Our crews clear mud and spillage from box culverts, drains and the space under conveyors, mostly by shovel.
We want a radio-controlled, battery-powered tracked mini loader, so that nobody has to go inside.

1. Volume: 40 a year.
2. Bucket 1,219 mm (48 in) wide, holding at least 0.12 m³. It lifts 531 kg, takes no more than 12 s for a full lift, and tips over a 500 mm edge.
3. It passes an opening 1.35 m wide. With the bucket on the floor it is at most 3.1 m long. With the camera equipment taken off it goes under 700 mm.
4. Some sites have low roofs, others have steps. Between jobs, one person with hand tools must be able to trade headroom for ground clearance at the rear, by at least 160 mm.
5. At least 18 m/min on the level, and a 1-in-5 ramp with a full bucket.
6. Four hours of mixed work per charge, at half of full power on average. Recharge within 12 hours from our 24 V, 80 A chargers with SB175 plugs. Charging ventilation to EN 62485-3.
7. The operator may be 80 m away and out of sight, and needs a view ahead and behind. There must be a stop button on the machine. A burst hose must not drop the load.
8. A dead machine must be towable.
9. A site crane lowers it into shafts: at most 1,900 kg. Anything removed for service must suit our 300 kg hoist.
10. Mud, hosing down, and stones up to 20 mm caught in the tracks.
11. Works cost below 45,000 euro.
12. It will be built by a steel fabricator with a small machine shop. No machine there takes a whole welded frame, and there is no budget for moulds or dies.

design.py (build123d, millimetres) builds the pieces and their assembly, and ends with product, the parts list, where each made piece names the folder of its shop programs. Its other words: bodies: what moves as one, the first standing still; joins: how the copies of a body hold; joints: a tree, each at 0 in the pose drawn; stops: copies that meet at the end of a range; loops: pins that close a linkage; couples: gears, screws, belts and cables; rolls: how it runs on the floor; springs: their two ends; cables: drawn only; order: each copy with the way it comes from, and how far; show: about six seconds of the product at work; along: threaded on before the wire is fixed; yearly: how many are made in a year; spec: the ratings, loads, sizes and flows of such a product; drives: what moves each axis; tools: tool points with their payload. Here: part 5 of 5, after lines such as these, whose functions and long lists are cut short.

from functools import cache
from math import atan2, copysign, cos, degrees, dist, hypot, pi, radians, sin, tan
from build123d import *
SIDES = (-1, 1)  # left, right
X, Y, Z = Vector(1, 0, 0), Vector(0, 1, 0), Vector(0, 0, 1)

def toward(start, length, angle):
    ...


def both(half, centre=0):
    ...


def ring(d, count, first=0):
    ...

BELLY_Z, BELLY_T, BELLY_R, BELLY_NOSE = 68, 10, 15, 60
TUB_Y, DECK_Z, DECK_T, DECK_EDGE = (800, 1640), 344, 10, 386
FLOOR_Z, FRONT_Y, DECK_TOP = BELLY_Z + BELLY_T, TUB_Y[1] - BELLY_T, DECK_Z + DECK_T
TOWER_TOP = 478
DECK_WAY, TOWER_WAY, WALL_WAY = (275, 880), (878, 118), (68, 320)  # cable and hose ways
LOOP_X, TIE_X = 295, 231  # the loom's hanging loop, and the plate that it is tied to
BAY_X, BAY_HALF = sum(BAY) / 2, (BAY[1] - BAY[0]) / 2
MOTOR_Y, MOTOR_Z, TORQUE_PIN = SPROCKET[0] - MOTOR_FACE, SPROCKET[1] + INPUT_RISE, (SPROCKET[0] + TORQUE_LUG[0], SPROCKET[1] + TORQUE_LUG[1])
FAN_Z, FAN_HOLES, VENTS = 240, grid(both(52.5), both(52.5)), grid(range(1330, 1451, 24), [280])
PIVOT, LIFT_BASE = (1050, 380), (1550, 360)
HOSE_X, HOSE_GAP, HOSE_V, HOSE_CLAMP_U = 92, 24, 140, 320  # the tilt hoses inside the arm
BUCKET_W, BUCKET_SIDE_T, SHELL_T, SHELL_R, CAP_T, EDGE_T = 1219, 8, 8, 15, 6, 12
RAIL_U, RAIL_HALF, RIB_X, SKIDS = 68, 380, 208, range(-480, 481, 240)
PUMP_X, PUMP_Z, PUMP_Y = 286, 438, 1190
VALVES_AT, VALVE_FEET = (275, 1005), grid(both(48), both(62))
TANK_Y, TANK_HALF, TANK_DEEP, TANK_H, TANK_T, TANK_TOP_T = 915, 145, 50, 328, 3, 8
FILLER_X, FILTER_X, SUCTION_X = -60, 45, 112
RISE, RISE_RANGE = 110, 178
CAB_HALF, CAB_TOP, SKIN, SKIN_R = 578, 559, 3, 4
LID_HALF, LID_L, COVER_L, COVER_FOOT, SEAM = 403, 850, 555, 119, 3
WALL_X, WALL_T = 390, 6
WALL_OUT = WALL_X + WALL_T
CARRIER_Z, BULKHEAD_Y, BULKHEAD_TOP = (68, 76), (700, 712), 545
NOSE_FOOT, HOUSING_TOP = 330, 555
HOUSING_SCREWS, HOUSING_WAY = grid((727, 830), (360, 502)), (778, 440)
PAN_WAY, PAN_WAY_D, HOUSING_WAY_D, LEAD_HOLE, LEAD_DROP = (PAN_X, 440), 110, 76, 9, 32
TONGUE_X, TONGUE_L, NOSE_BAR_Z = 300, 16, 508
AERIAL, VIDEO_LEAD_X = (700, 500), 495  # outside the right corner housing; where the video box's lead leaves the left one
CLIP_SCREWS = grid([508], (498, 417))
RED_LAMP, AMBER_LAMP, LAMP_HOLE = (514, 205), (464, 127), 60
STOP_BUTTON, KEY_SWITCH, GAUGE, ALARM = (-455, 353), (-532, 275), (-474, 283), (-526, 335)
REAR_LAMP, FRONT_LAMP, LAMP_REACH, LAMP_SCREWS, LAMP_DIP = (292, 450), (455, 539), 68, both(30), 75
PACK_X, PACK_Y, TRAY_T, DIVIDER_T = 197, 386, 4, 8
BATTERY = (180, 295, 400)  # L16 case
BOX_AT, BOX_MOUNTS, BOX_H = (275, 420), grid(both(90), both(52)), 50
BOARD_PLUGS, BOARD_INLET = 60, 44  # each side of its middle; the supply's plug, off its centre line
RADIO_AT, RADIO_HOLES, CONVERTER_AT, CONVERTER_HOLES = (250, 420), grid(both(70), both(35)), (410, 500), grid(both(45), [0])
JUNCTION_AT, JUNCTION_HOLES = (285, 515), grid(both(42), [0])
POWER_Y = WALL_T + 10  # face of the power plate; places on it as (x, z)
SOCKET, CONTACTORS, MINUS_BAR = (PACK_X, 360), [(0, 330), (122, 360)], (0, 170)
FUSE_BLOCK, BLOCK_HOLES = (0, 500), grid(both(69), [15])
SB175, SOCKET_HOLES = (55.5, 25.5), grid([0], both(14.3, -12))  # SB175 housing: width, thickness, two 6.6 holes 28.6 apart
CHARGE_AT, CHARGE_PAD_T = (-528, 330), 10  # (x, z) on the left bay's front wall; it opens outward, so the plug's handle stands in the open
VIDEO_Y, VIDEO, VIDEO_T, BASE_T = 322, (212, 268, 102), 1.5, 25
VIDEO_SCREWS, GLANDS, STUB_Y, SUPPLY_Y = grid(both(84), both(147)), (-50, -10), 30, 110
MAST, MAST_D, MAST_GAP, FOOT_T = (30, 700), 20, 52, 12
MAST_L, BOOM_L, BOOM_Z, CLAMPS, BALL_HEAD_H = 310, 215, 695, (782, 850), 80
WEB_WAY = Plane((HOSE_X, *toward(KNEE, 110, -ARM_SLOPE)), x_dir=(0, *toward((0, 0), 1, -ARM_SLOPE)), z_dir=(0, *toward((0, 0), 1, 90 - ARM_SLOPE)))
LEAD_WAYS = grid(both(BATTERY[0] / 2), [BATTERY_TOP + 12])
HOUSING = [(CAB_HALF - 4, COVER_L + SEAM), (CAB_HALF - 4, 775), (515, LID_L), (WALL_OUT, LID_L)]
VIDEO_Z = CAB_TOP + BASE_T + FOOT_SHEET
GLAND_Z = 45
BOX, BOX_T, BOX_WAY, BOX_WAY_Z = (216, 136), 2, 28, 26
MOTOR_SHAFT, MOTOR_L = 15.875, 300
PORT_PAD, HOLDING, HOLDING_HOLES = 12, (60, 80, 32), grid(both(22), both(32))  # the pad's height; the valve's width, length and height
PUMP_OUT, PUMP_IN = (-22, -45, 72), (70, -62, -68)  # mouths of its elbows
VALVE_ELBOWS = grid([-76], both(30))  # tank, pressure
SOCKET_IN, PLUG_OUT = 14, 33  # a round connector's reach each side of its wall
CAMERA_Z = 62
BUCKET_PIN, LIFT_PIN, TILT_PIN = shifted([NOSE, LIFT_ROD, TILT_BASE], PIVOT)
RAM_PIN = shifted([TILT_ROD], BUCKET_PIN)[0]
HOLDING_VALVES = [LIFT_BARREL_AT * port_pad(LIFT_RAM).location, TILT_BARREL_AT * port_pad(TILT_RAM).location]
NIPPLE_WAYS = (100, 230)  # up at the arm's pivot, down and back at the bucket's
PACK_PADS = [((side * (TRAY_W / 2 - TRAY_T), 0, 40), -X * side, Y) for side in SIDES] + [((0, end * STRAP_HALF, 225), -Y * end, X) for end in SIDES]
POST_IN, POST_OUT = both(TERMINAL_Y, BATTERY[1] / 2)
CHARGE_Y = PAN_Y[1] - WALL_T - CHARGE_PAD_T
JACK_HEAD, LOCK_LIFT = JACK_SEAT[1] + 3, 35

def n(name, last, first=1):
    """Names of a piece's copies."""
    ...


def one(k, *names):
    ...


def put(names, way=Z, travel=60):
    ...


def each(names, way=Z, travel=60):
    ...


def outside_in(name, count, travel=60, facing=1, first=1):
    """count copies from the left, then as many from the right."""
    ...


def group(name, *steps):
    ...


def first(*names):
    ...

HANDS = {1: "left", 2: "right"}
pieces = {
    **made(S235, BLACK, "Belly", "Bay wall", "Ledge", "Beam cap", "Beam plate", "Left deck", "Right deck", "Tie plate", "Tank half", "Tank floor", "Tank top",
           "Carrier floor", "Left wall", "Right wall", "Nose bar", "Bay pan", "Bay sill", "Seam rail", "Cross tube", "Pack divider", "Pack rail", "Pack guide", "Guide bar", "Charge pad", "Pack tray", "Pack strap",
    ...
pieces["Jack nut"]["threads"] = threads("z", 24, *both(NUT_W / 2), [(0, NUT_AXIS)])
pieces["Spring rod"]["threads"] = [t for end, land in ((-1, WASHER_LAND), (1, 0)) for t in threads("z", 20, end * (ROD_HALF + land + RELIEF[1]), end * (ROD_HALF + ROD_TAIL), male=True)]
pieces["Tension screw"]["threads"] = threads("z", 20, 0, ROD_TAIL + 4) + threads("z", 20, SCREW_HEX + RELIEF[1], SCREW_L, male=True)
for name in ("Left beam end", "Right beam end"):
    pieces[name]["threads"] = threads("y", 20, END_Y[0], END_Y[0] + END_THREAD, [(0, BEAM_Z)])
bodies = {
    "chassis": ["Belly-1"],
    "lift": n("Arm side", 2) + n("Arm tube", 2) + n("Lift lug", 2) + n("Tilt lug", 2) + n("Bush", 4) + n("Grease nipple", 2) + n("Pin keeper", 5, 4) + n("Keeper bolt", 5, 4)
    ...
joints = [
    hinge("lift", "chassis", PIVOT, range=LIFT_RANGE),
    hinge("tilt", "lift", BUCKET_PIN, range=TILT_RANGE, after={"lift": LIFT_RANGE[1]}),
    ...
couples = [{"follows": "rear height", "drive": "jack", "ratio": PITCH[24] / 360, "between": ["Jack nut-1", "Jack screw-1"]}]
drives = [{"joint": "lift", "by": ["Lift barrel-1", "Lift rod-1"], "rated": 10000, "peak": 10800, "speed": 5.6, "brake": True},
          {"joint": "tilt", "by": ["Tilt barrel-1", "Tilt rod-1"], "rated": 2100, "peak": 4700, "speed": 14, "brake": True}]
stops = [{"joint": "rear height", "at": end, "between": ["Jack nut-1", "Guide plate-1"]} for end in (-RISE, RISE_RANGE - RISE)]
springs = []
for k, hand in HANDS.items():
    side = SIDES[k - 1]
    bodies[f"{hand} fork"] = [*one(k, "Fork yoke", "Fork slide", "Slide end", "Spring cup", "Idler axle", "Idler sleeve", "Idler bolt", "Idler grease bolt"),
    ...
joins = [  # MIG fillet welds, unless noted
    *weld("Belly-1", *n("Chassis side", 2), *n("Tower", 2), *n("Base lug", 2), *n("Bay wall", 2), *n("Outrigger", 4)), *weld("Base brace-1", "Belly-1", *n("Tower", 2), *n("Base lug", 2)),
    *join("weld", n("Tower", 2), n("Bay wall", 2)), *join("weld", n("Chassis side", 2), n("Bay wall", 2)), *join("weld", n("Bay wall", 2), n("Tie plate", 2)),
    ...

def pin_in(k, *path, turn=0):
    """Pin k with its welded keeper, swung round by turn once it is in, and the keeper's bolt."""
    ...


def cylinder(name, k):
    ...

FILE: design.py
def running_gear(k):
    """The steps that build one side's drive, rollers, idler and track."""
    hand, out = HANDS[k], X * SIDES[k - 1]
    rollers, mates = (5 * k, 5 * k - 4), (5 * k + 10, 5 * k + 6)
    return [
        {"put": [f"Tower grommet-{k}"], "path": [list(out * 25), [0, 0, 165], [0, 40, 0], [0, 0, 300]]},
        {"put": [f"Fan-{k}"], "path": [[0, 40, 0], [0, 0, 300]]}, {"put": n("Fan screw", 4 * k, 4 * k - 3), "path": [[0, 50, 0], [0, 0, 300]]}, *put(n("Release plug", 2 * k, 2 * k - 1), out, 30),
        *group(f"{hand} drive", first(*one(k, "Reducer housing", "Reducer wheel", "Reducer pinion")), put(f"Torque bush-{k}", out, 100),
               put(one(k, "Motor stator", "Motor rotor", "Brake", "Brake disc", "Encoder", "Encoder wheel"), -Y, 80), put(n("Motor screw", 4 * k, 4 * k - 3), Y, 30)),
        *put(f"@{hand} drive", Z, 420), *pin_in(6 + k),
        *group(f"{hand} shaft", first(f"Drive shaft-{k}"), put(one(k, "Inner bearing housing", "Inner bearing ring"), -out, 240),
               put(one(k, "Inner set screw", "Hub key"), Z, 30), put([f"Reducer key-{k}", f"Hub key-{k + 2}"], -Z, 30)),
        *put(f"@{hand} shaft", out, 360), *put(n("Inner bearing bolt", 4 * k, 4 * k - 3), out), *put(f"Reducer set screw-{k}", Z, 300),
        *put(f"Sprocket hub-{k}", out, 170), *put(f"Sprocket-{k}", out, 170), *put(n("Sprocket bolt", 6 * k, 6 * k - 5), out),
        *group(f"{hand} bearing plate", first(f"Bearing plate-{k}"), put(f"Scraper-{k}", -out), put(n("Scraper bolt", 3 * k, 3 * k - 2), out)),
        *put(f"@{hand} bearing plate", out, 90), *put(n("Bearing plate dowel", 2 * k, 2 * k - 1), out), *put(n("Bearing plate bolt", 6 * k, 6 * k - 5), out),
        *put(one(k, "Outer bearing housing", "Outer bearing ring"), out), *put(n("Outer bearing bolt", 2 * k, 2 * k - 1), out), *put(f"Outer set screw-{k}", Z, 12),
        *group(f"{hand} keel", first(f"Keel-{k}"), put(f"Keel flange-{k}"), put(n("Roller housing", *rollers), X, 80), put(n("Roller axle", *rollers), X, 130),
               *[put(n("Roller bearing outer", *end) + n("Roller bearing inner", *end), way) + put(n("Roller spacer", *end), way) + put(n("Roller seal", *end), way)  # packed with grease
                 for end, way in ((rollers, -X), (mates, X))], put(n("Roller wheel", *rollers), -X), put(n("Roller wheel", *mates), X), put(n("Roller nipple", *rollers), out, 20)),
        *put(f"@{hand} keel", out, 200), *put(n("Keel screw", 8 * k, 8 * k - 7), -Z, 130),
        *put(f"Wiper-{k}", -Y), *put(f"Wiper retainer-{k}", -Y), *put(n("Wiper screw", 4 * k, 4 * k - 3), -Y, 20),
        *group(f"{hand} tensioner", first(f"Tension screw-{k}"), put(f"Tension nut-{k}", Y), put(f"Spring rod-{k}", -Y),  # the discs are pressed together while the nut goes on
               each(one(k, "Spring seat", "Recoil spring", "Spring cup", "Spring washer", "Spring nut"), -Y, 260)),
        *group(f"{hand} idler", first(f"Idler hub-{k}"), put(f"Idler disc-{k}", -X, 80), put(f"Idler sleeve-{k}", X, 100),
               *[put(one(copy, "Idler bearing outer", "Idler bearing inner"), way) + put(f"Idler spacer-{copy}", way) + put(f"Idler seal-{copy}", way) for copy, way in ((k, -X), (k + 2, X))]),
        *group(f"{hand} fork", first(f"Fork yoke-{k}"), put(f"Fork slide-{k}", Y), outside_in("Fork plate", 1, first=2 * k - 1), put(f"@{hand} idler", -Y, 200),
               put(f"Idler axle-{k}", X, 130), outside_in("Idler washer", 1, first=2 * k - 1), put(f"Idler bolt-{k}", -out), put(f"Idler grease bolt-{k}", out),
               put(f"@{hand} tensioner", Y, 270), put(f"Slide end-{k}", Y, 160), put(n("Slide end screw", 4 * k, 4 * k - 3), Y, 30),
               *[put(n(name, 8 * k - 6 + 2 * face, 8 * k - 7 + 2 * face), way, 20) for face, way in enumerate((Z, X, -Z, -X)) for name in ("Fork shim", "Fork pad")]),  # stuck in with grease
        *put(f"@{hand} fork", -Y, 380),
        {"put": [f"Track-{k}"], "in_place": "wound"},
    ]


def gib(k):
    return [*group(f"gib {k}", first(f"Gib-{k}"), put(n("Slide pad", 2 * k + 4, 2 * k + 3), -Y), put(n("Pad screw", 4 * k + 8, 4 * k + 5), -Y)), *put(f"@gib {k}", Z, 480), *put(f"Gib shim-{k}", Z, 480)]


def corner(k):
    hand, out = HANDS[k].title(), X * SIDES[k - 1]
    fitting = put("Beacon grommet-1") + put("Beacon-1") if k == 1 else put("Radio aerial-1", out) + [{"put": ["Aerial nut-1"], "path": [[-25, 0, 0], [0, -250, 0]]}]
    return [*group(f"{hand} corner", first(f"{hand} housing-1"), put(n("Housing nut", 4 * k, 4 * k - 3), out, 15), put(n("Bracket nut", 2 * k, 2 * k - 1), -Y, 15),
                   put(f"{hand} housing top-1"), put(f"Housing floor-{k}", -Z), fitting),
            *put(f"@{hand} corner", out, 220), {"put": n("Housing screw", 4 * k, 4 * k - 3), "path": [list(-out * 20), [0, 40, 0], [0, 0, 300]]},
            {"put": [f"Wall grommet-{k}"], "path": [list(-out * 20), [0, -22, 0], [0, 0, 300]]}]


def pack(k):
    rear_two, front_two = (2 * k, 2 * k - 1), (2 * k + 4, 2 * k + 3)
    return [*group(f"strap {k}", first(f"Pack strap-{k}"), put(f"Strap pad-{k}", -Z)),
            *group(f"pack {k}", first(f"Pack tray-{k}"), put(n("Strap nut", *rear_two) + n("Tray grommet", *rear_two), -Y, 20), put(n("Strap nut", *front_two), Y, 20),
                   [{"put": [name], "path": [list(inward * 20), [0, 0, 480]]} for name, (spot, inward, along) in zip(n("Pack pad", 4 * k, 4 * k - 3), PACK_PADS)],
                   each(n("Battery", 4 * k, 4 * k - 3), Z, 480), put(f"@strap {k}", Z, 80), put(n("Strap screw", *rear_two), Y, 16), put(n("Strap screw", *front_two), -Y, 16),
                   put([f"Fuse-{k}", *n("Post boot", 7 * k, 7 * k - 6)], Z, 80)), *put(f"@pack {k}", Z, 500)]


def side_cover(k):
    hand, out, latch = HANDS[k].title(), X * SIDES[k - 1], 3 * k - 2
    return [*group(f"{hand} cover", first(f"{hand} cover-1"), put(n("Cover hook", 2 * k, 2 * k - 1), -out), put(n("Hook rivet", 4 * k, 4 * k - 3), out, 20),
                   put(f"Latch keeper-{latch}", -Y), put(n("Keeper rivet", 2 * latch, 2 * latch - 1), -Y, 20)), *put(f"@{hand} cover", Z, 480)]


order = [
    *first("Belly-1"), *put(n("Base lug", 2), Z, 350), *put(n("Tower", 2), Z, 420), *put("Base brace-1", Z, 150), *put("Guide plate-1", -Y), *put("Jack bracket-1", Z, 120),
    *put(n("Bay wall", 2) + n("Outrigger", 4), Z, 420), *outside_in("Chassis side", 1, 175), *put(n("Ledge", 4), Z, 180),
    *outside_in("Track beam", 1, 100), *put("Left beam end-1", -X, 100), *put("Right beam end-1", X, 100), *outside_in("Beam plate", 1), *put(n("Beam cap", 2), Y), *put(n("Tie plate", 2), Z, 250),
    *running_gear(1), *running_gear(2),
    *cylinder("Lift", 1), *put("@Lift cylinder", Z, 300), *pin_in(2, turn=-90),
    *put(["Left deck-1", "Right deck-1"], Z, 200), *put(n("Deck bolt", 8) + n("Deck grommet", 2)),
    *group("tank", first("Tank floor-1"), each(n("Tank half", 2) + ["Tank top-1"]), put(one(1, "Filler cap", "Return filter", "Suction pipe"), Z, 320)),
    *put("@tank", Z, 380), *put(n("Tank screw", 4)),
    *group("pump", first("Pump motor-1"), put("Gear pump-1", -Y), put(n("Pump screw", 4), -Y)), *put("@pump", Z, 200), *put(n("Pump foot screw", 4)),
    *put("Valve bank-1", Z, 200), *put(n("Valve screw", 4), Z, 25),

    *group("arm", first("Arm tube-1"), outside_in("Lift lug", 1, 160), put("Top web-1"), put("Ring plate-1", -Z, 240), put(n("Tilt lug", 2)), put("Arm side-1", -X),
           put(["Arm tube-2", "Bottom web-1"], X, 320), put("Arm side-2", X), outside_in("Bush", 2),
           *[put(f"Grease nipple-{k}", Vector(0, *toward((0, 0), 1, way)), 20) for k, way in enumerate(NIPPLE_WAYS, 1)], put("Lifting ring-1"),
           put("Web grommet-1", WEB_WAY.z_dir, 120), put("Hose clamp-1", -Z, 220), put("Hose clamp screw-1", -Z, 220)),
    *put("@arm", Z, 500), *put(["Arm shim-1", "Arm shim-3"], Z, 240), *pin_in(1), *pin_in(4),
    *cylinder("Tilt", 2), *put("@Tilt cylinder", Y + Z, 150), *pin_in(5, turn=-120),
    *group("bucket", first("Bucket shell-1"), outside_in("Bucket side", 1), put("Bucket cap-1"), put(n("Ram ear", 2) + n("Pivot ear", 2) + n("Bucket rib", 2), -Y, 200), put("Bucket rail-1", -Y),
           put(n("Skid", len(SKIDS)), -Z), put("Cutting edge-1", -Z), put(n("Edge screw", 7), -Z), put(n("Edge nut", 7))),
    *put("@bucket", Y, 300), *put(["Arm shim-2", "Arm shim-4"], Z, 420), *pin_in(3), *pin_in(6, [-95, 0, 0], [0, -60, 60], [0, 0, 300]),

    *put("Jack nut-1", -Y, 120), *[{"put": [nut], "path": [[0, 65, 0], [0, 0, 200]]} for nut in n("Jack lock nut", 2)], *put("Thrust washer-1"), *put("Jack screw-1", Z, 400),
    *put("Jack lock-1", Z, 100), *put("Lock pin-1", Z, 450),
    *group("carrier", first("Carrier floor-1"), put(["Bulkhead-1", "Tow bar-1"]), put(["Pack divider-1", *n("Pack rail", 4), *n("Pack guide", 4)], Z, 480),
           put("Left wall-1", -X, 120), put("Right wall-1", X, 120), put("Nose bar-1", Y), put("Guide bar-1"), outside_in("Bay pan", 1), put("Charge pad-1", -X, 100), put(n("Cross tube", 4), -Z), put(n("Bay sill", 2), -Y),
           put(n("Seam rail", 2)), put(n("Seam gasket", 2)), put(n("Slide pad", 4), Y), put(n("Pad screw", 8), Y)),
    *put("@carrier", -Y, 220), *put(n("Jack nut bolt", 4), -Y), *gib(1), *gib(2), *put(n("Gib bolt", 8), -Y),
    *outside_in("Bay grommet", 1, 200), *outside_in("Traction controller", 1, 200), *outside_in("Controller screw", 4), *put(one(1, "Radio receiver", "Converter", "Lamp junction"), X, 200), *put(n("Radio screw", 8), X),
    *put("Charge socket-1", -X, 200), *put(n("Charge screw", 2), -Y), *put(n("Rubber mount", 4), -X),
    *group("control box", first("Control box-1"), put(n("Board standoff", 4) + n("Lid standoff", 4), X),
           *[put(f"Box socket-{k}", way, 20) + [{"put": [f"Socket nut-{k}"], "path": [list(way * -14), [-80, 0, 0]]}] for k, way in ((1, -Y), (2, Y))],
           put("Control board-1", -X), put(n("Board screw", 4), -X)),
    *group("control lid", first("Control lid-1"), put("Control gasket-1", X)),
    *put("@control box", -X, 200), *put(n("Mount screw", 4), -X), *put("@control lid", -X), *put(n("Control lid screw", 4), -X), *put("Box plug-1", -Y, 20), *put("Box plug-2", Y, 20),
    *group("power plate", first("Power plate-1"), put(n("Pack socket", 2) + n("Contactor", 2) + ["Minus bar-1", "Fuse block-1"], Y), put(n("Unit screw", 8) + n("Socket screw", 4), Y)),
    *group("rear panel", first("Rear panel-1"), put(n("Panel strip", 2), -Y), put("Panel gasket-1"), put("@power plate", Y), put(n("Plate screw", 6), -Y), put(n("Lamp grommet", 4), -Y),
           put(n("Red lamp", 2) + n("Amber lamp", 2), -Y), put(one(1, "Battery gauge", "Reverse alarm", "Key switch", "Stop switch", "Stop button"), -Y),
           put(n("Instrument nut", 2) + n("Switch nut", 2) + n("Cable tie mount", 2), Y), put(n("Clip screw", 2), -Y)),
    *put("@rear panel", -Y, 150), *put(n("Panel screw", 8), -Y),
    *group("tow eye", first("Tow plate-1"), put("Tow eye-1", -Y)), *put("@tow eye", -Y), *put(n("Tow bolt", 6), -Y),
    *put(n("Pan grommet", 2), Y), *corner(1), *corner(2), *put(n("Rear lead grommet", 2), -Y), *put(n("Front lead grommet", 3), Y),
    *put(n("Lamp bracket", 2), -Y), *put(n("Rear bracket screw", 4), -Y), *put(n("Lamp bracket", 4, 3), Y), *put(n("Front bracket screw", 4), Y),
    *put(n("Work lamp", 2) + n("Work lamp lens", 2), -Y, 150), *put(n("Work lamp", 4, 3) + n("Work lamp lens", 4, 3), Y, 150),
    *put(n("Lamp screw", 2) + n("Lamp screw", 8, 7), -X, 20), *put(n("Lamp screw", 6, 3), X, 20),
    *pack(1), *pack(2), *put(n("Pack washer", 4), -Y, 40), *put(n("Pack bolt", 4), -Y, 40), *put(n("Pack plug", 2), Z, 150),

    *side_cover(1), *side_cover(2),
    *group("video lid", first("Video lid-1"), put("Video gasket-1", -Z)),
    *group("video box", first("Video foot-1"), put("Video box-1"), put("Video transmitter-1", Z, 120), put(n("Transmitter screw", 2)),
           put(n("Cable gland", 2) + one(1, "Video aerial", "Video socket"), -X), put(n("Gland nut", 4), X, 14),
           put("@video lid"), put("Box latch-1", -Y), put("Box latch-2", Y), put(n("Box rivet", 2), -Y, 20), put(n("Box rivet", 4, 3), Y, 20)),
    *group("mast", first("Mast foot-1"), put("Mast-1"), put("Mast screw-1", -Z), each(n("Mast clamp", 2), Z, 150), put("Boom-1", Z, 250), put(n("Clamp bolt", 2), Y), put(n("Wing nut", 2), -Y),
           put(one(1, "Camera", "Camera window"), Z, 200), each(one(1, "Ball head", "Camera yoke")), put(one(2, "Camera", "Camera window"), Z, 120)),
    *group("lid", first("Lid-1"), put(n("Video nut", 4) + n("Seat nut", 4), -Z), put(n("Latch keeper", 3, 2), -Y), put(n("Keeper rivet", 6, 3), -Y, 20), put("Video base-1"), put("@video box"), put(n("Video screw", 4)),
           put(n("Camera seat", 2)), put(n("Seat screw", 4) + n("Seat plug", 2)), put("Mast backing-1", -Z), put("@mast"), put(n("Foot screw", 4))),
    {"put": ["@lid"], "turn": {"at": [0, LID_L + 2, NOSE_BAR_Z + WALL_T / 2 + RISE], "axis": [1, 0, 0], "angle": -4.5}, "path": [[0, TONGUE_L + 2, 0], [0, 0, 120]]},  # hooked on the tongues, then let down
    *put("Video plug-1", -X), {"put": n("Draw latch", 4), "path": [[0, 0, 6], [0, -40, 0]]}, *put(n("Latch screw", 8), -Y),
]


def cable(d, corners, finish="black rubber"):
    """A cable through (body, point) corners, each rounded to three and a half diameters where there is room."""
    points = [Vector(point) for body, point in corners]
    legs = [b - a for a, b in zip(points, points[1:])]
    through = [(corners[0][0], points[0], legs[0])]
    for k, (before, after) in enumerate(zip(legs, legs[1:]), 1):
        reach = min(3.5 * d * tan(radians(before.get_angle(after)) / 2), before.length * (0.95 if k == 1 else 0.48), after.length * (0.95 if k == len(legs) - 1 else 0.48))
        through += [(corners[k][0], points[k] - before.normalized() * reach, before), (corners[k][0], points[k] + after.normalized() * reach, after)]
    through += [(corners[-1][0], points[-1], legs[-1])]
    return {"d": d, "finish": finish, "through": [[body, list(point), list(way.normalized())] for body, point, way in through]}


def loose_cable(d, corners):
    """A cable that runs in free curves through its points."""
    points = [Vector(point) for body, point in corners]
    ways = [b - a for a, b in zip(points[:1] + points, points[1:] + points[-1:])]
    return {"d": d, "finish": "black rubber", "through": [[body, list(point), list(way.normalized())] for (body, point), way in zip(corners, ways)]}


def rear(*points, side=1):
    return [("rear height", (side * x, y, z + RISE)) for x, y, z in points]


def base(*points, side=1, body="chassis"):
    return [(body, (side * x, y, z)) for x, y, z in points]


def forward(across, up, side, onward):
    """From a side bay through the corner housing into the nose, down in a loop that gives the height setting its slack,
    up the tie plate and on to a point (x, y) over the deck; across and up place it in the loom."""
    x, y, z, r = PAN_WAY[0] + across, HOUSING_WAY[0] + across, PAN_WAY[1] + up, 38 - up
    top = 461 - 1.3 * across + 0.8 * up
    return (rear((x, 425, z), (x, y, z), (LOOP_X + r, y, z), (LOOP_X + r, y, 350 - RISE - r), side=side)
            + base((LOOP_X - r, y, 350 - r), (LOOP_X - r, y, top), (*onward, top), side=side))


def port(valve, x, y, z):
    """A point by a holding valve."""
    return tuple((valve * Pos(x, y, z)).position)


def into_camera(x, z, way):
    """A lead's last bend, into the back of a camera that looks along way in y."""
    r, back = 48, MAST[1] - way * 42
    return [(*toward((x + way * r, back - way * 20), -way * r, angle), z - drop) for angle, drop in ((120, 5), (80, 0), (40, 0), (10, 0))] + [(x, back, z)]


def coil(turns, first_turn):
    """Turns of spare cable round the mast's foot, clockwise from the left."""
    points = []
    for k in range(8 * turns + 1):
        turn, angle = first_turn + k / 8, radians(180 - 45 * k)
        spread = 17 * cos(1.7 * turn)
        points.append((-10 + (152 + spread) * cos(angle), 730 + (126 + spread) * sin(angle), CAB_TOP + 6 + 4.4 * turn))
    return points


LINK, POWER, SIGNAL, WIRE, HOSE, CAMERA_LEAD = 17, 11, 6, 5, 13, 9  # diameters; the first two are 95 and 35 mm2
RED = "red rubber"
POST_Z, POLE_Y, POLES = CARRIER_Z[1] + LEAD_WAYS[0][1], POWER_Y + 13, both(14, PACK_X)
STUD_X, PLUG_X = WALL_OUT + 35, -WALL_OUT - 15 - BOX_WAY_Z
MOTOR_TAIL, BLOCK_FOOT = MOTOR_Y - MOTOR_L - 16, FUSE_BLOCK[1] - 30
PLUG_WAYS, UNDER_BOX = [(0, 0), *ring(22, 10)], BOX_AT[1] - BOX[1] / 2 - 9
CHARGE_BACK, CHARGE_LEAD_Y = CHARGE_AT[0] + 40, CHARGE_Y - 13
# Every lead that crosses the cabinet runs behind the pack guides, 19 mm or more from the packs; the thin ones are tied one above the other.
LANE_Y = 57
LANES = {name: 404 + 9 * k for k, name in enumerate(("stop", "coil", "precharge", "controller", "receiver", "lamps", "valves", "video", "key"))}


def from_board(k, reach, end=-1):
    """Out of the control box's rear or front plug, in place k of the loom."""
    x, z = PLUG_X + PLUG_WAYS[k][0], BOX_AT[1] + PLUG_WAYS[k][1]
    return rear((x, BOX_AT[0] + end * (BOX[0] / 2 + PLUG_OUT), z), (x, reach, z))


def under_box(k, reach, x):
    """From place k of the control box's front plug, and back under the box at x."""
    return from_board(k, reach, 1) + rear((x, reach, UNDER_BOX), (x, 150, UNDER_BOX))


def in_lane(name, *xs):
    return rear(*[(x, LANE_Y, LANES[name]) for x in xs])


def board_lane(k, name, end):
    """From place k of the control box's rear plug along a lane to x = end."""
    x = PLUG_X + PLUG_WAYS[k][0]
    return from_board(k, 122) + rear((x, 84, LANES[name])) + in_lane(name, x, end)


def to_panel(spot, reach, depth=45):
    """Into the back of a unit in the rear panel."""
    return rear((spot[0], reach, spot[1]), (spot[0], depth, spot[1]))


# Supply rails
#   24 V, 175 A a pack: fuse on the plus post, pack plug, main contactor, 95 mm2 link, fuse block. Its three 150 A ways feed both traction controllers
#     and the pump contactor by 35 mm2 leads (80 A each; 130 A for seconds at a track). All return to the minus bar.
#   24 V, 15 A: from ahead of the main contactor through the block's 15 A way and the key switch to the control board (9.5 A at work, 11.7 A with every output on),
#     and back by a lead of its own to the minus bar. The box's connectors bear 5 A a pole, so each of these two leads takes four poles of the front one.
#     The battery gauge lies between the key switch and the minus bar. On the board each branch has its own fuse, so a crushed lamp lead leaves radio and drives alive:
#     processor and receiver 2 A, converter 3 A, rear lamps and alarm 4 A, front lamps and beacon 4 A, stop loop 7.5 A, and behind that the valve coils 5 A, of which two work at a time.
#   Precharge and bus sense, 0.25 A: from the board to the block's 2 A way, which guards this lead against the bus.
#   Stop loop, 24 V, 4.2 A: board, stop button, the charge socket's pilot switch, the receiver's stop relay, board. It alone feeds both contactors' coils,
#     the valve coils, the controllers' enable inputs and their precharge. When it opens, or the key is turned off, the motors lose their supply and
#     their enable, the brakes close and the valves centre, whatever the processor does. With the loop open the board reads the bus, and so finds a welded contactor.
#   5 V, 1 A: regulator on the board, for its processor.  12 V, 5 A: converter, for the video transmitter and both cameras.
#   Charging, 80 A: from the socket under the left cover by 35 mm2 leads through the block's 125 A way to both packs.
# Users
#   Each track motor: its traction controller, by two leads; its brake, encoder and thermistor: the same controller, by a signal cable; its fan: that controller's fan output.
#   Pump motor: pump contactor. Four valve coils, both contactors, lamps, beacon and alarm: the board's switches. Receiver and controllers: the board's inputs and outputs.
# A signal or lamp cable holds all the cores of its users, and runs from unit to unit without its lugs, small plugs and cable ties
cables = []

for side in SIDES:
    inner, outer = both(BATTERY[0] / 2, PACK_X)
    ahead, behind = PACK_Y + POST_OUT, PACK_Y - POST_OUT
    cables += [cable(POWER, rear((x, PACK_Y - POST_IN + 11, POST_Z), (x, PACK_Y + POST_IN - 11, POST_Z), side=side)) for x in (inner, outer)]
    cables += [cable(POWER, rear(*[(PACK_X + x, ahead, POST_Z + up) for x, up in ((-79, 0), (-62, 0), (-20, 43), (20, 43), (62, 0), (79, 0))], side=side))]  # arched over the strap
    cables += [cable(POWER, rear((x, behind - post, POST_Z), (x, POLE_Y, POST_Z), (pole, POLE_Y, POST_Z), (pole, POLE_Y, SOCKET[1] + 95), side=side), finish)
               for x, post, pole, finish in ((inner, 18, POLES[0], RED), (outer, 11, POLES[1], "black rubber"))]
    cables += [
        cable(POWER, rear((POLES[0], POLE_Y, SOCKET[1] - 40), (POLES[0], POLE_Y, 250), (16, POLE_Y, 250), (16, POLE_Y, CONTACTORS[0][1] - 36), side=side), RED),
        cable(POWER, rear((POLES[1], POLE_Y, SOCKET[1] - 40), (POLES[1], POLE_Y, MINUS_BAR[1] + 12), side=side)),
        cable(POWER, rear((215, 54, 175), (300, LANE_Y, 175), (360, LANE_Y, 185), (STUD_X, LANE_Y, 185), (STUD_X, 130, 185), side=side)),
        cable(POWER, rear((22, 36, BLOCK_FOOT), (22, 36, 440), (48, 44, 390), (48, 44, 285), (250, 44, 285), (335, LANE_Y, 255), (STUD_X, LANE_Y, 255), (STUD_X, 130, 255), side=side), RED),
        *[cable(POWER, rear((STUD_X, 330, z), (STUD_X, y, z), side=side) + forward(across, -14, side, (x, 866))
                + base((x, 866, MOTOR_Z + 42), (BAY_X + stud, 965, MOTOR_Z + 42), (BAY_X + stud, MOTOR_TAIL, MOTOR_Z + 42), side=side))
          for z, y, across, x, stud in ((255, 380, -14, 222, -52), (185, 400, 2, 327, 52))],
        cable(SIGNAL, rear((STUD_X - 3, 245, 282), (STUD_X - 3, 245, 320), (500, 360, 320), side=side) + forward(16, -14, side, (BAY_X, 866))
              + base((BAY_X, 866, MOTOR_Z), (BAY_X, MOTOR_TAIL - 76, MOTOR_Z), side=side)),
        cable(WIRE, rear((STUD_X - 3, 233, 282), (STUD_X - 3, 233, 332), (510, 350, 332), side=side) + forward(16, -4, side, (290, 872))
              + base((290, 872, FAN_Z + 58), (290, TUB_Y[0] + BELLY_T + 38, FAN_Z + 58), side=side)),  # fan
        cable(WIRE, rear((RED_LAMP[0], 18, RED_LAMP[1] - 8), (RED_LAMP[0], 45, RED_LAMP[1] - 8), side=side) + rear((AMBER_LAMP[0], 45, AMBER_LAMP[1] + 12), (AMBER_LAMP[0], 18, AMBER_LAMP[1] + 12), side=side)),
    ]
cables += [
    cable(LINK, rear((0, 36, CONTACTORS[0][1] + 36), (0, 36, BLOCK_FOOT)), RED),  # main contactor to fuse block
    cable(POWER, rear((45, 30, BLOCK_FOOT), (45, 30, 434), (CONTACTORS[1][0], 36, 434), (CONTACTORS[1][0], 36, CONTACTORS[1][1] + 36)), RED),  # fuse block to pump contactor
    cable(POWER, rear((CONTACTORS[1][0] + 30, LANE_Y, 380), (470, LANE_Y, 380), (470, 300, 380)) + forward(-14, 3, 1, (335, 880)) + base((386, 985, 440), (386, 1120, 425), (386, PUMP_Y + 150, 425)), RED),
    cable(POWER, rear((215, 38, 164), (280, 38, 160), (350, LANE_Y, 160), (505, LANE_Y, 160), (505, 330, 160)) + forward(2, 3, 1, (340, 880)) + base((404, 985, 422), (404, 1120, 412), (404, PUMP_Y + 150, 412))),
    cable(POWER, rear((-30, 28, 310), (-92, 28, 310), (-92, 28, 480), (-60, 28, 480)), RED),  # from the packs' side of the main contactor to the 125 A and 15 A ways
    cable(POWER, rear((-45, 32, BLOCK_FOOT), (-45, 32, 440), (-72, 44, 392), (-110, 58, 340), (-110, 58, 220), (-490, 58, 220), (-490, 200, 140), (-490, 330, 140), (-445, 390, 140),
                      *[(x, CHARGE_LEAD_Y, z) for x, z in ((-445, 140), (-445, CHARGE_AT[1] - 14), (CHARGE_BACK, CHARGE_AT[1] - 14))]), RED),  # charging
    cable(POWER, rear((-215, 38, 164), (-280, 38, 160), (-350, LANE_Y, 160), (-472, LANE_Y, 160), (-472, 150, 137), (-472, 320, 137), (-425, 380, 137),
                      *[(x, CHARGE_LEAD_Y, z) for x, z in ((-425, 137), (-425, CHARGE_AT[1] + 14), (CHARGE_BACK, CHARGE_AT[1] + 14))])),
    cable(SIGNAL, rear((-60, 45, 478), (-85, 45, 478)) + in_lane("key", -130, -506) + rear((-506, LANE_Y, 345), (-506, 84, 305), (-506, 84, KEY_SWITCH[1] - 7))
          + to_panel((KEY_SWITCH[0], KEY_SWITCH[1] - 7), 84), RED),  # 15 A way to the key switch
    cable(SIGNAL, under_box(1, 452, -419) + rear((-450, 104, 300)) + to_panel((KEY_SWITCH[0], KEY_SWITCH[1] + 7), 104), RED),  # the board's supply
    cable(SIGNAL, under_box(10, 440, -410) + rear((-413, 100, 310), (-413, 100, 202), (-413, LANE_Y, 202), (-190, 54, 202), (-190, 54, MINUS_BAR[1] + 12))),  # and its return
    cable(SIGNAL, from_board(7, 86) + to_panel((STOP_BUTTON[0], STOP_BUTTON[1] + 6), 86)),  # stop loop: to the button
    cable(SIGNAL, rear((STOP_BUTTON[0] - 5, 45, STOP_BUTTON[1] - 4), (STOP_BUTTON[0] - 5, 110, STOP_BUTTON[1] - 4), (-510, 170, 200), (-510, CHARGE_LEAD_Y, 170),
                       (-510, CHARGE_LEAD_Y, CHARGE_AT[1] - SB175[0] / 2))),  # to the pilot switch and back
    cable(SIGNAL, rear((STOP_BUTTON[0] + 5, 45, STOP_BUTTON[1] - 4), (STOP_BUTTON[0] + 5, 68, STOP_BUTTON[1] - 4)) + in_lane("stop", -400, 423) + rear((423, 140, 415), (423, 178, 415))),  # on to the stop relay
    cable(SIGNAL, board_lane(3, "receiver", 423) + rear((423, 140, 424), (423, 178, 424))),  # receiver, converter, and the loop's way back
    cable(SIGNAL, board_lane(10, "coil", -70) + rear((-20, 50, LANES["coil"]), (-20, 50, CONTACTORS[0][1] + 36))),  # main contactor's coil
    cable(WIRE, rear((30, LANE_Y, 350), (CONTACTORS[1][0] - 30, LANE_Y, 350))),  # on to the pump contactor's coil
    cable(WIRE, board_lane(1, "precharge", -60) + rear((-12, 48, LANES["precharge"]), (-12, 48, BLOCK_FOOT)), RED),  # to the 2 A way
    cable(SIGNAL, board_lane(2, "controller", 455) + rear((455, 215, 340), (STUD_X - 3, 215, 325), (STUD_X - 3, 215, 282))),  # right controller
    cable(SIGNAL, board_lane(5, "valves", 500) + rear((500, 300, 444)) + forward(16, 4, 1, (262, 850)) + base((250, 895, 465), (250, VALVES_AT[1] - 74, 465))),  # valve coils
    cable(SIGNAL, board_lane(4, "lamps", 450) + rear((450, 120, 460), *[(x, JUNCTION_AT[0] - 15, JUNCTION_AT[1] - 10) for x in (450, WALL_OUT + 26)])),  # right lamps
    cable(WIRE, rear((KEY_SWITCH[0] + 7, 45, KEY_SWITCH[1]), (KEY_SWITCH[0] + 7, 66, KEY_SWITCH[1])) + to_panel(GAUGE, 66), RED),  # the gauge's supply
    cable(WIRE, rear((-178, 44, MINUS_BAR[1] + 12), (-178, 44, 237), (-335, LANE_Y, 237), (-440, LANE_Y, 237), (GAUGE[0], 80, 237)) + to_panel((GAUGE[0], GAUGE[1] - 12), 80)),  # and its return
    cable(WIRE, from_board(8, 74) + to_panel(ALARM, 74)),
    cable(WIRE, rear((ALARM[0] - 18, 45, ALARM[1]), (ALARM[0] - 18, 90, ALARM[1]), (ALARM[0] - 26, 90, 250)) + to_panel((-RED_LAMP[0], RED_LAMP[1] + 8), 90, 18)),
    cable(WIRE, from_board(0, 50) + rear((-REAR_LAMP[0], 50, 418), (-REAR_LAMP[0], -21, 418))),
    cable(SIGNAL, from_board(9, 440, 1) + rear((PLUG_X, 440, 345), (-STUD_X + 3, 340, 342), (-STUD_X + 3, 215, 342), (-STUD_X + 3, 215, 282))),  # left controller
    cable(WIRE, from_board(5, 436, 1) + rear((-478, 470, 462), (-480, 660, 462), (-480, 660, HOUSING_TOP - 22))),
    cable(WIRE, from_board(3, 436, 1) + rear((-FRONT_LAMP[0], 470, 455), (-FRONT_LAMP[0], 520, 455), (-FRONT_LAMP[0], 740, 507), (-FRONT_LAMP[0], LID_L + LAMP_REACH - 22, 507))),
    *[cable(SIGNAL, rear((PLUG_X, BOX_AT[0] + end * (BOX[0] / 2 - SOCKET_IN), BOX_AT[1] + 8 * k), (PLUG_X + 8, BOX_AT[0] + end * BOARD_PLUGS, BOX_AT[1] + 22 * k)))
      for end, plugs in ((-1, (-1, 0, 1)), (1, (1,))) for k in plugs],  # inside the control box
    cable(SIGNAL, rear((PLUG_X, BOX_AT[0] + BOX[0] / 2 - SOCKET_IN, BOX_AT[1] - 8), (PLUG_X, BOX_AT[0] + BOARD_PLUGS + 16, BOX_AT[1] - 8), (PLUG_X - 17, BOX_AT[0] + BOARD_PLUGS - 10, BOX_AT[1] - 18),
                       *[(x, BOX_AT[0] - BOARD_PLUGS, BOX_AT[1] - BOARD_INLET) for x in (PLUG_X - 17, PLUG_X + 3)])),  # supply and return, over the board to its inlet
    cable(WIRE, rear((WALL_OUT + 38, RADIO_AT[0] + 72, RADIO_AT[1]), (WALL_OUT + 38, 350, RADIO_AT[1]), (492, 440, 466), (500, 540, 466), (510, *AERIAL), (HOUSING[0][0] - 16, *AERIAL))),  # the aerial's coax
    cable(SIGNAL, rear((420, 310, 440), (420, 410, 440), (420, 410, 470))),  # the converter's own cores, on from the receiver
    cable(WIRE, rear(*[(x, JUNCTION_AT[0] + 15, JUNCTION_AT[1] - 10) for x in (WALL_OUT + 26, 470)], (470, 420, 470), (470, 520, 470), (FRONT_LAMP[0], 740, 507), (FRONT_LAMP[0], LID_L + LAMP_REACH - 22, 507))),
    cable(WIRE, rear(*[(x, JUNCTION_AT[0] - 15, JUNCTION_AT[1] + 10) for x in (WALL_OUT + 26, 460)], (460, 52, 486), (380, 50, 480), (REAR_LAMP[0], 48, 418), (REAR_LAMP[0], 22 - LAMP_REACH, 418))),
    cable(WIRE, rear(*[(x, JUNCTION_AT[0] + 15, JUNCTION_AT[1] + 10) for x in (WALL_OUT + 26, CLIP_SCREWS[0][0])], (CLIP_SCREWS[0][0], 22, 510), (CLIP_SCREWS[1][0], 22, 330), (RED_LAMP[0], 60, 270))
          + to_panel((RED_LAMP[0], RED_LAMP[1] + 8), 60, 18)),
    cable(WIRE, rear((410, 375, 485), (410, 100, 478)) + in_lane("video", 410, -VIDEO_LEAD_X)
          + rear((-VIDEO_LEAD_X, 540, 472), (-VIDEO_LEAD_X, 740, 507), (-VIDEO_LEAD_X, 880, 507), (-VIDEO_LEAD_X, 880, 567),
                 (-471, 835, 567), (-479, 765, 570), (-455, 681, 570), (-392, 590, 575), (-300, 491, 605), (-227, 450, 625),
                 *[(-VIDEO[0] / 2 - out, VIDEO_Y + SUPPLY_Y, VIDEO_Z + GLAND_Z) for out in (70, PLUG_OUT)])),  # 12 V over the corner to the video box, where it is unplugged to take the lid off
    *[cable(WIRE, rear(*[(x, VIDEO_Y + y, VIDEO_Z + GLAND_Z) for x in (SOCKET_IN - VIDEO[0] / 2, -46)])) for y in (STUB_Y, SUPPLY_Y)],  # aerial and supply inside it
]
INTO_BOX = [[(x, VIDEO_Y + y, VIDEO_Z + GLAND_Z) for x in (-46, -100, -135, -160)] for y in GLANDS]
REAR_EYE, FRONT_EYE = CAB_TOP + FOOT_T + MAST_L + CAMERA_Z, BOOM_Z + BOOM_L + BALL_HEAD_H + SKIN + CAMERA_Z
cables += [
    loose_cable(CAMERA_LEAD, rear(*INTO_BOX[0], (-208, 284, 624), (-281, 368, 605), (-332, 474, 590), (-336, 587, 580), (-284, 683, 580), (-215, 765, 575), *coil(7, 0)[1:],
                                  (-190, 790, 625), (-150, 780, 740), (-100, 750, 850), (-68, 772, 912), *into_camera(MAST[0], REAR_EYE, -1))),
    loose_cable(CAMERA_LEAD, rear(*INTO_BOX[1], (-208, 324, 625), (-268, 380, 612), (-312, 488, 590), (-295, 597, 580), (-258, 698, 584), (-200, 770, 598), *coil(7, 8)[1:],
                                  (-115, 820, 640), (10, 850, 650), (95, 790, 700), (140, 725, 800), (168, 700, 890), (182, 676, 962), (186, 648, 1012), (178, 619, 1039), *into_camera(MAST[0] + MAST_GAP, FRONT_EYE, 1))),
    loose_cable(3, rear((-VIDEO[0] / 2, 200, 660), (-120, 200, 655), (-136, 200, 630), (-120, 200, 605), (-VIDEO[0] / 2, 200, 600))),  # lanyard of the video lid
    loose_cable(3, rear((92, 720, 561), (150, 727, 561), (182, 677, 561), (170, 625, 561), (122, 612, 561), (70, 649, 561))),  # tail of the cord that ties the coil
    # hoses: suction, pressure, return, two to each cylinder's holding valve
    cable(18, base((SUCTION_X + 34, TANK_Y, 514), (215, TANK_Y, 514), (PUMP_X + PUMP_IN[0], 985, 505), *[(PUMP_X + PUMP_IN[0], y, PUMP_Z + PUMP_IN[2]) for y in (1030, PUMP_Y + PUMP_IN[1])])),
    cable(HOSE, base(*[(VALVES_AT[0] + VALVE_ELBOWS[1][0], VALVES_AT[1] + VALVE_ELBOWS[1][1], z) for z in (DECK_TOP + 52, PUMP_Z + PUMP_OUT[2])],
                     *[(x, PUMP_Y + PUMP_OUT[1], PUMP_Z + PUMP_OUT[2]) for x in (VALVES_AT[0] + VALVE_ELBOWS[1][0], PUMP_X + PUMP_OUT[0])])),
    cable(HOSE, base(*[(VALVES_AT[0] + VALVE_ELBOWS[0][0], VALVES_AT[1] + VALVE_ELBOWS[0][1], z) for z in (DECK_TOP + 52, 548)], (135, TANK_Y, 548), (FILTER_X + 30, TANK_Y, 534))),
    *[cable(HOSE, base((x, VALVES_AT[1] - 50, 392), (x, 895, 392), (x, 895, 225), (x, y, TOWER_WAY[1]), (lane, y, TOWER_WAY[1]), (lane, 1280, TOWER_WAY[1]))
            + [("lift barrel", port(HOLDING_VALVES[0], lane, 0, HOLDING[2] + out)) for out in (110, 0)]) for x, y, lane in ((285, 866, 12), (305, 845, -12))],
    *[cable(HOSE, base((x, VALVES_AT[1] - 50, 392), (x, 895, 392), (x, 895, 225), (x, y, TOWER_WAY[1]), (lane, y, TOWER_WAY[1]), (lane, 1120, TOWER_WAY[1]), (lane, 1330, 140), (lane, 1330, 290))  # a bow for the arm's lift
            + base((lane, 1170, 370), (lane, 1200, 460), (lane, 1280, PIVOT[1] + HOSE_V), (lane, 1660, PIVOT[1] + HOSE_V), (lane, 1760, 490), (lane, 1825, 490), body="lift")
            + [("tilt barrel", port(HOLDING_VALVES[1], reach, along, HOLDING[2] / 2)) for reach in (lane, HOLDING[0] / 2)])
      for x, y, lane, along in ((238, 910, HOSE_X + HOSE_GAP / 2, 20), (256, 888, HOSE_X - HOSE_GAP / 2, -20))],
]

product = {
    "name": "Remote tracked mini dozer M-48",
    "yearly": 40,
    "pieces": pieces,
    "bodies": bodies,
    "joins": joins,
    "joints": joints,
    "loops": [{"between": ["lift rod", "lift"], "at": [0, *LIFT_PIN], "axis": [1, 0, 0]}, {"between": ["tilt rod", "tilt"], "at": [0, *RAM_PIN], "axis": [1, 0, 0]}],
    "stops": stops,
    "springs": springs,
    "couples": couples,
    "drives": drives,
    "tools": [{"on": "Bucket shell-1", "at": [0, BUCKET_PIN[0] + 260, BUCKET_PIN[1] + 40], "payload_kg": 531}],
    "rolls": {"along": [0, 1, 0], "wheels": [[f"{hand} track", f"Sprocket-{k}"] for k, hand in HANDS.items()]},
    "cables": cables,
    "order": order,
    "show": [{"move": {"jack lock": LOCK_LIFT}, "seconds": 0.2}, {"move": {"jack": 5400}, "seconds": 0.8}, {"move": {"jack lock": 0}, "seconds": 0.2},
             {"move": {"roll": 500}, "seconds": 1.2}, {"move": {"tilt": 14}, "seconds": 0.5}, {"move": {"lift": 49}, "seconds": 1.2},
             {"move": {"tilt": -97}, "seconds": 1}, {"move": {"tilt": 0}, "seconds": 0.7}, {"move": {"lift": 0, "roll": 0}, "seconds": 1.2}],
    "spec": {"size": [BUCKET_W, 2794, None], "grams": 1560000, "volts": 24, "watts": 4500,
             "flows": [{"of": "oil", "bar": 0.2, "in": [FILTER_X, TANK_Y, TOWER_TOP], "out": [SUCTION_X, TANK_Y, TOWER_TOP], "bore": 12}]},
}
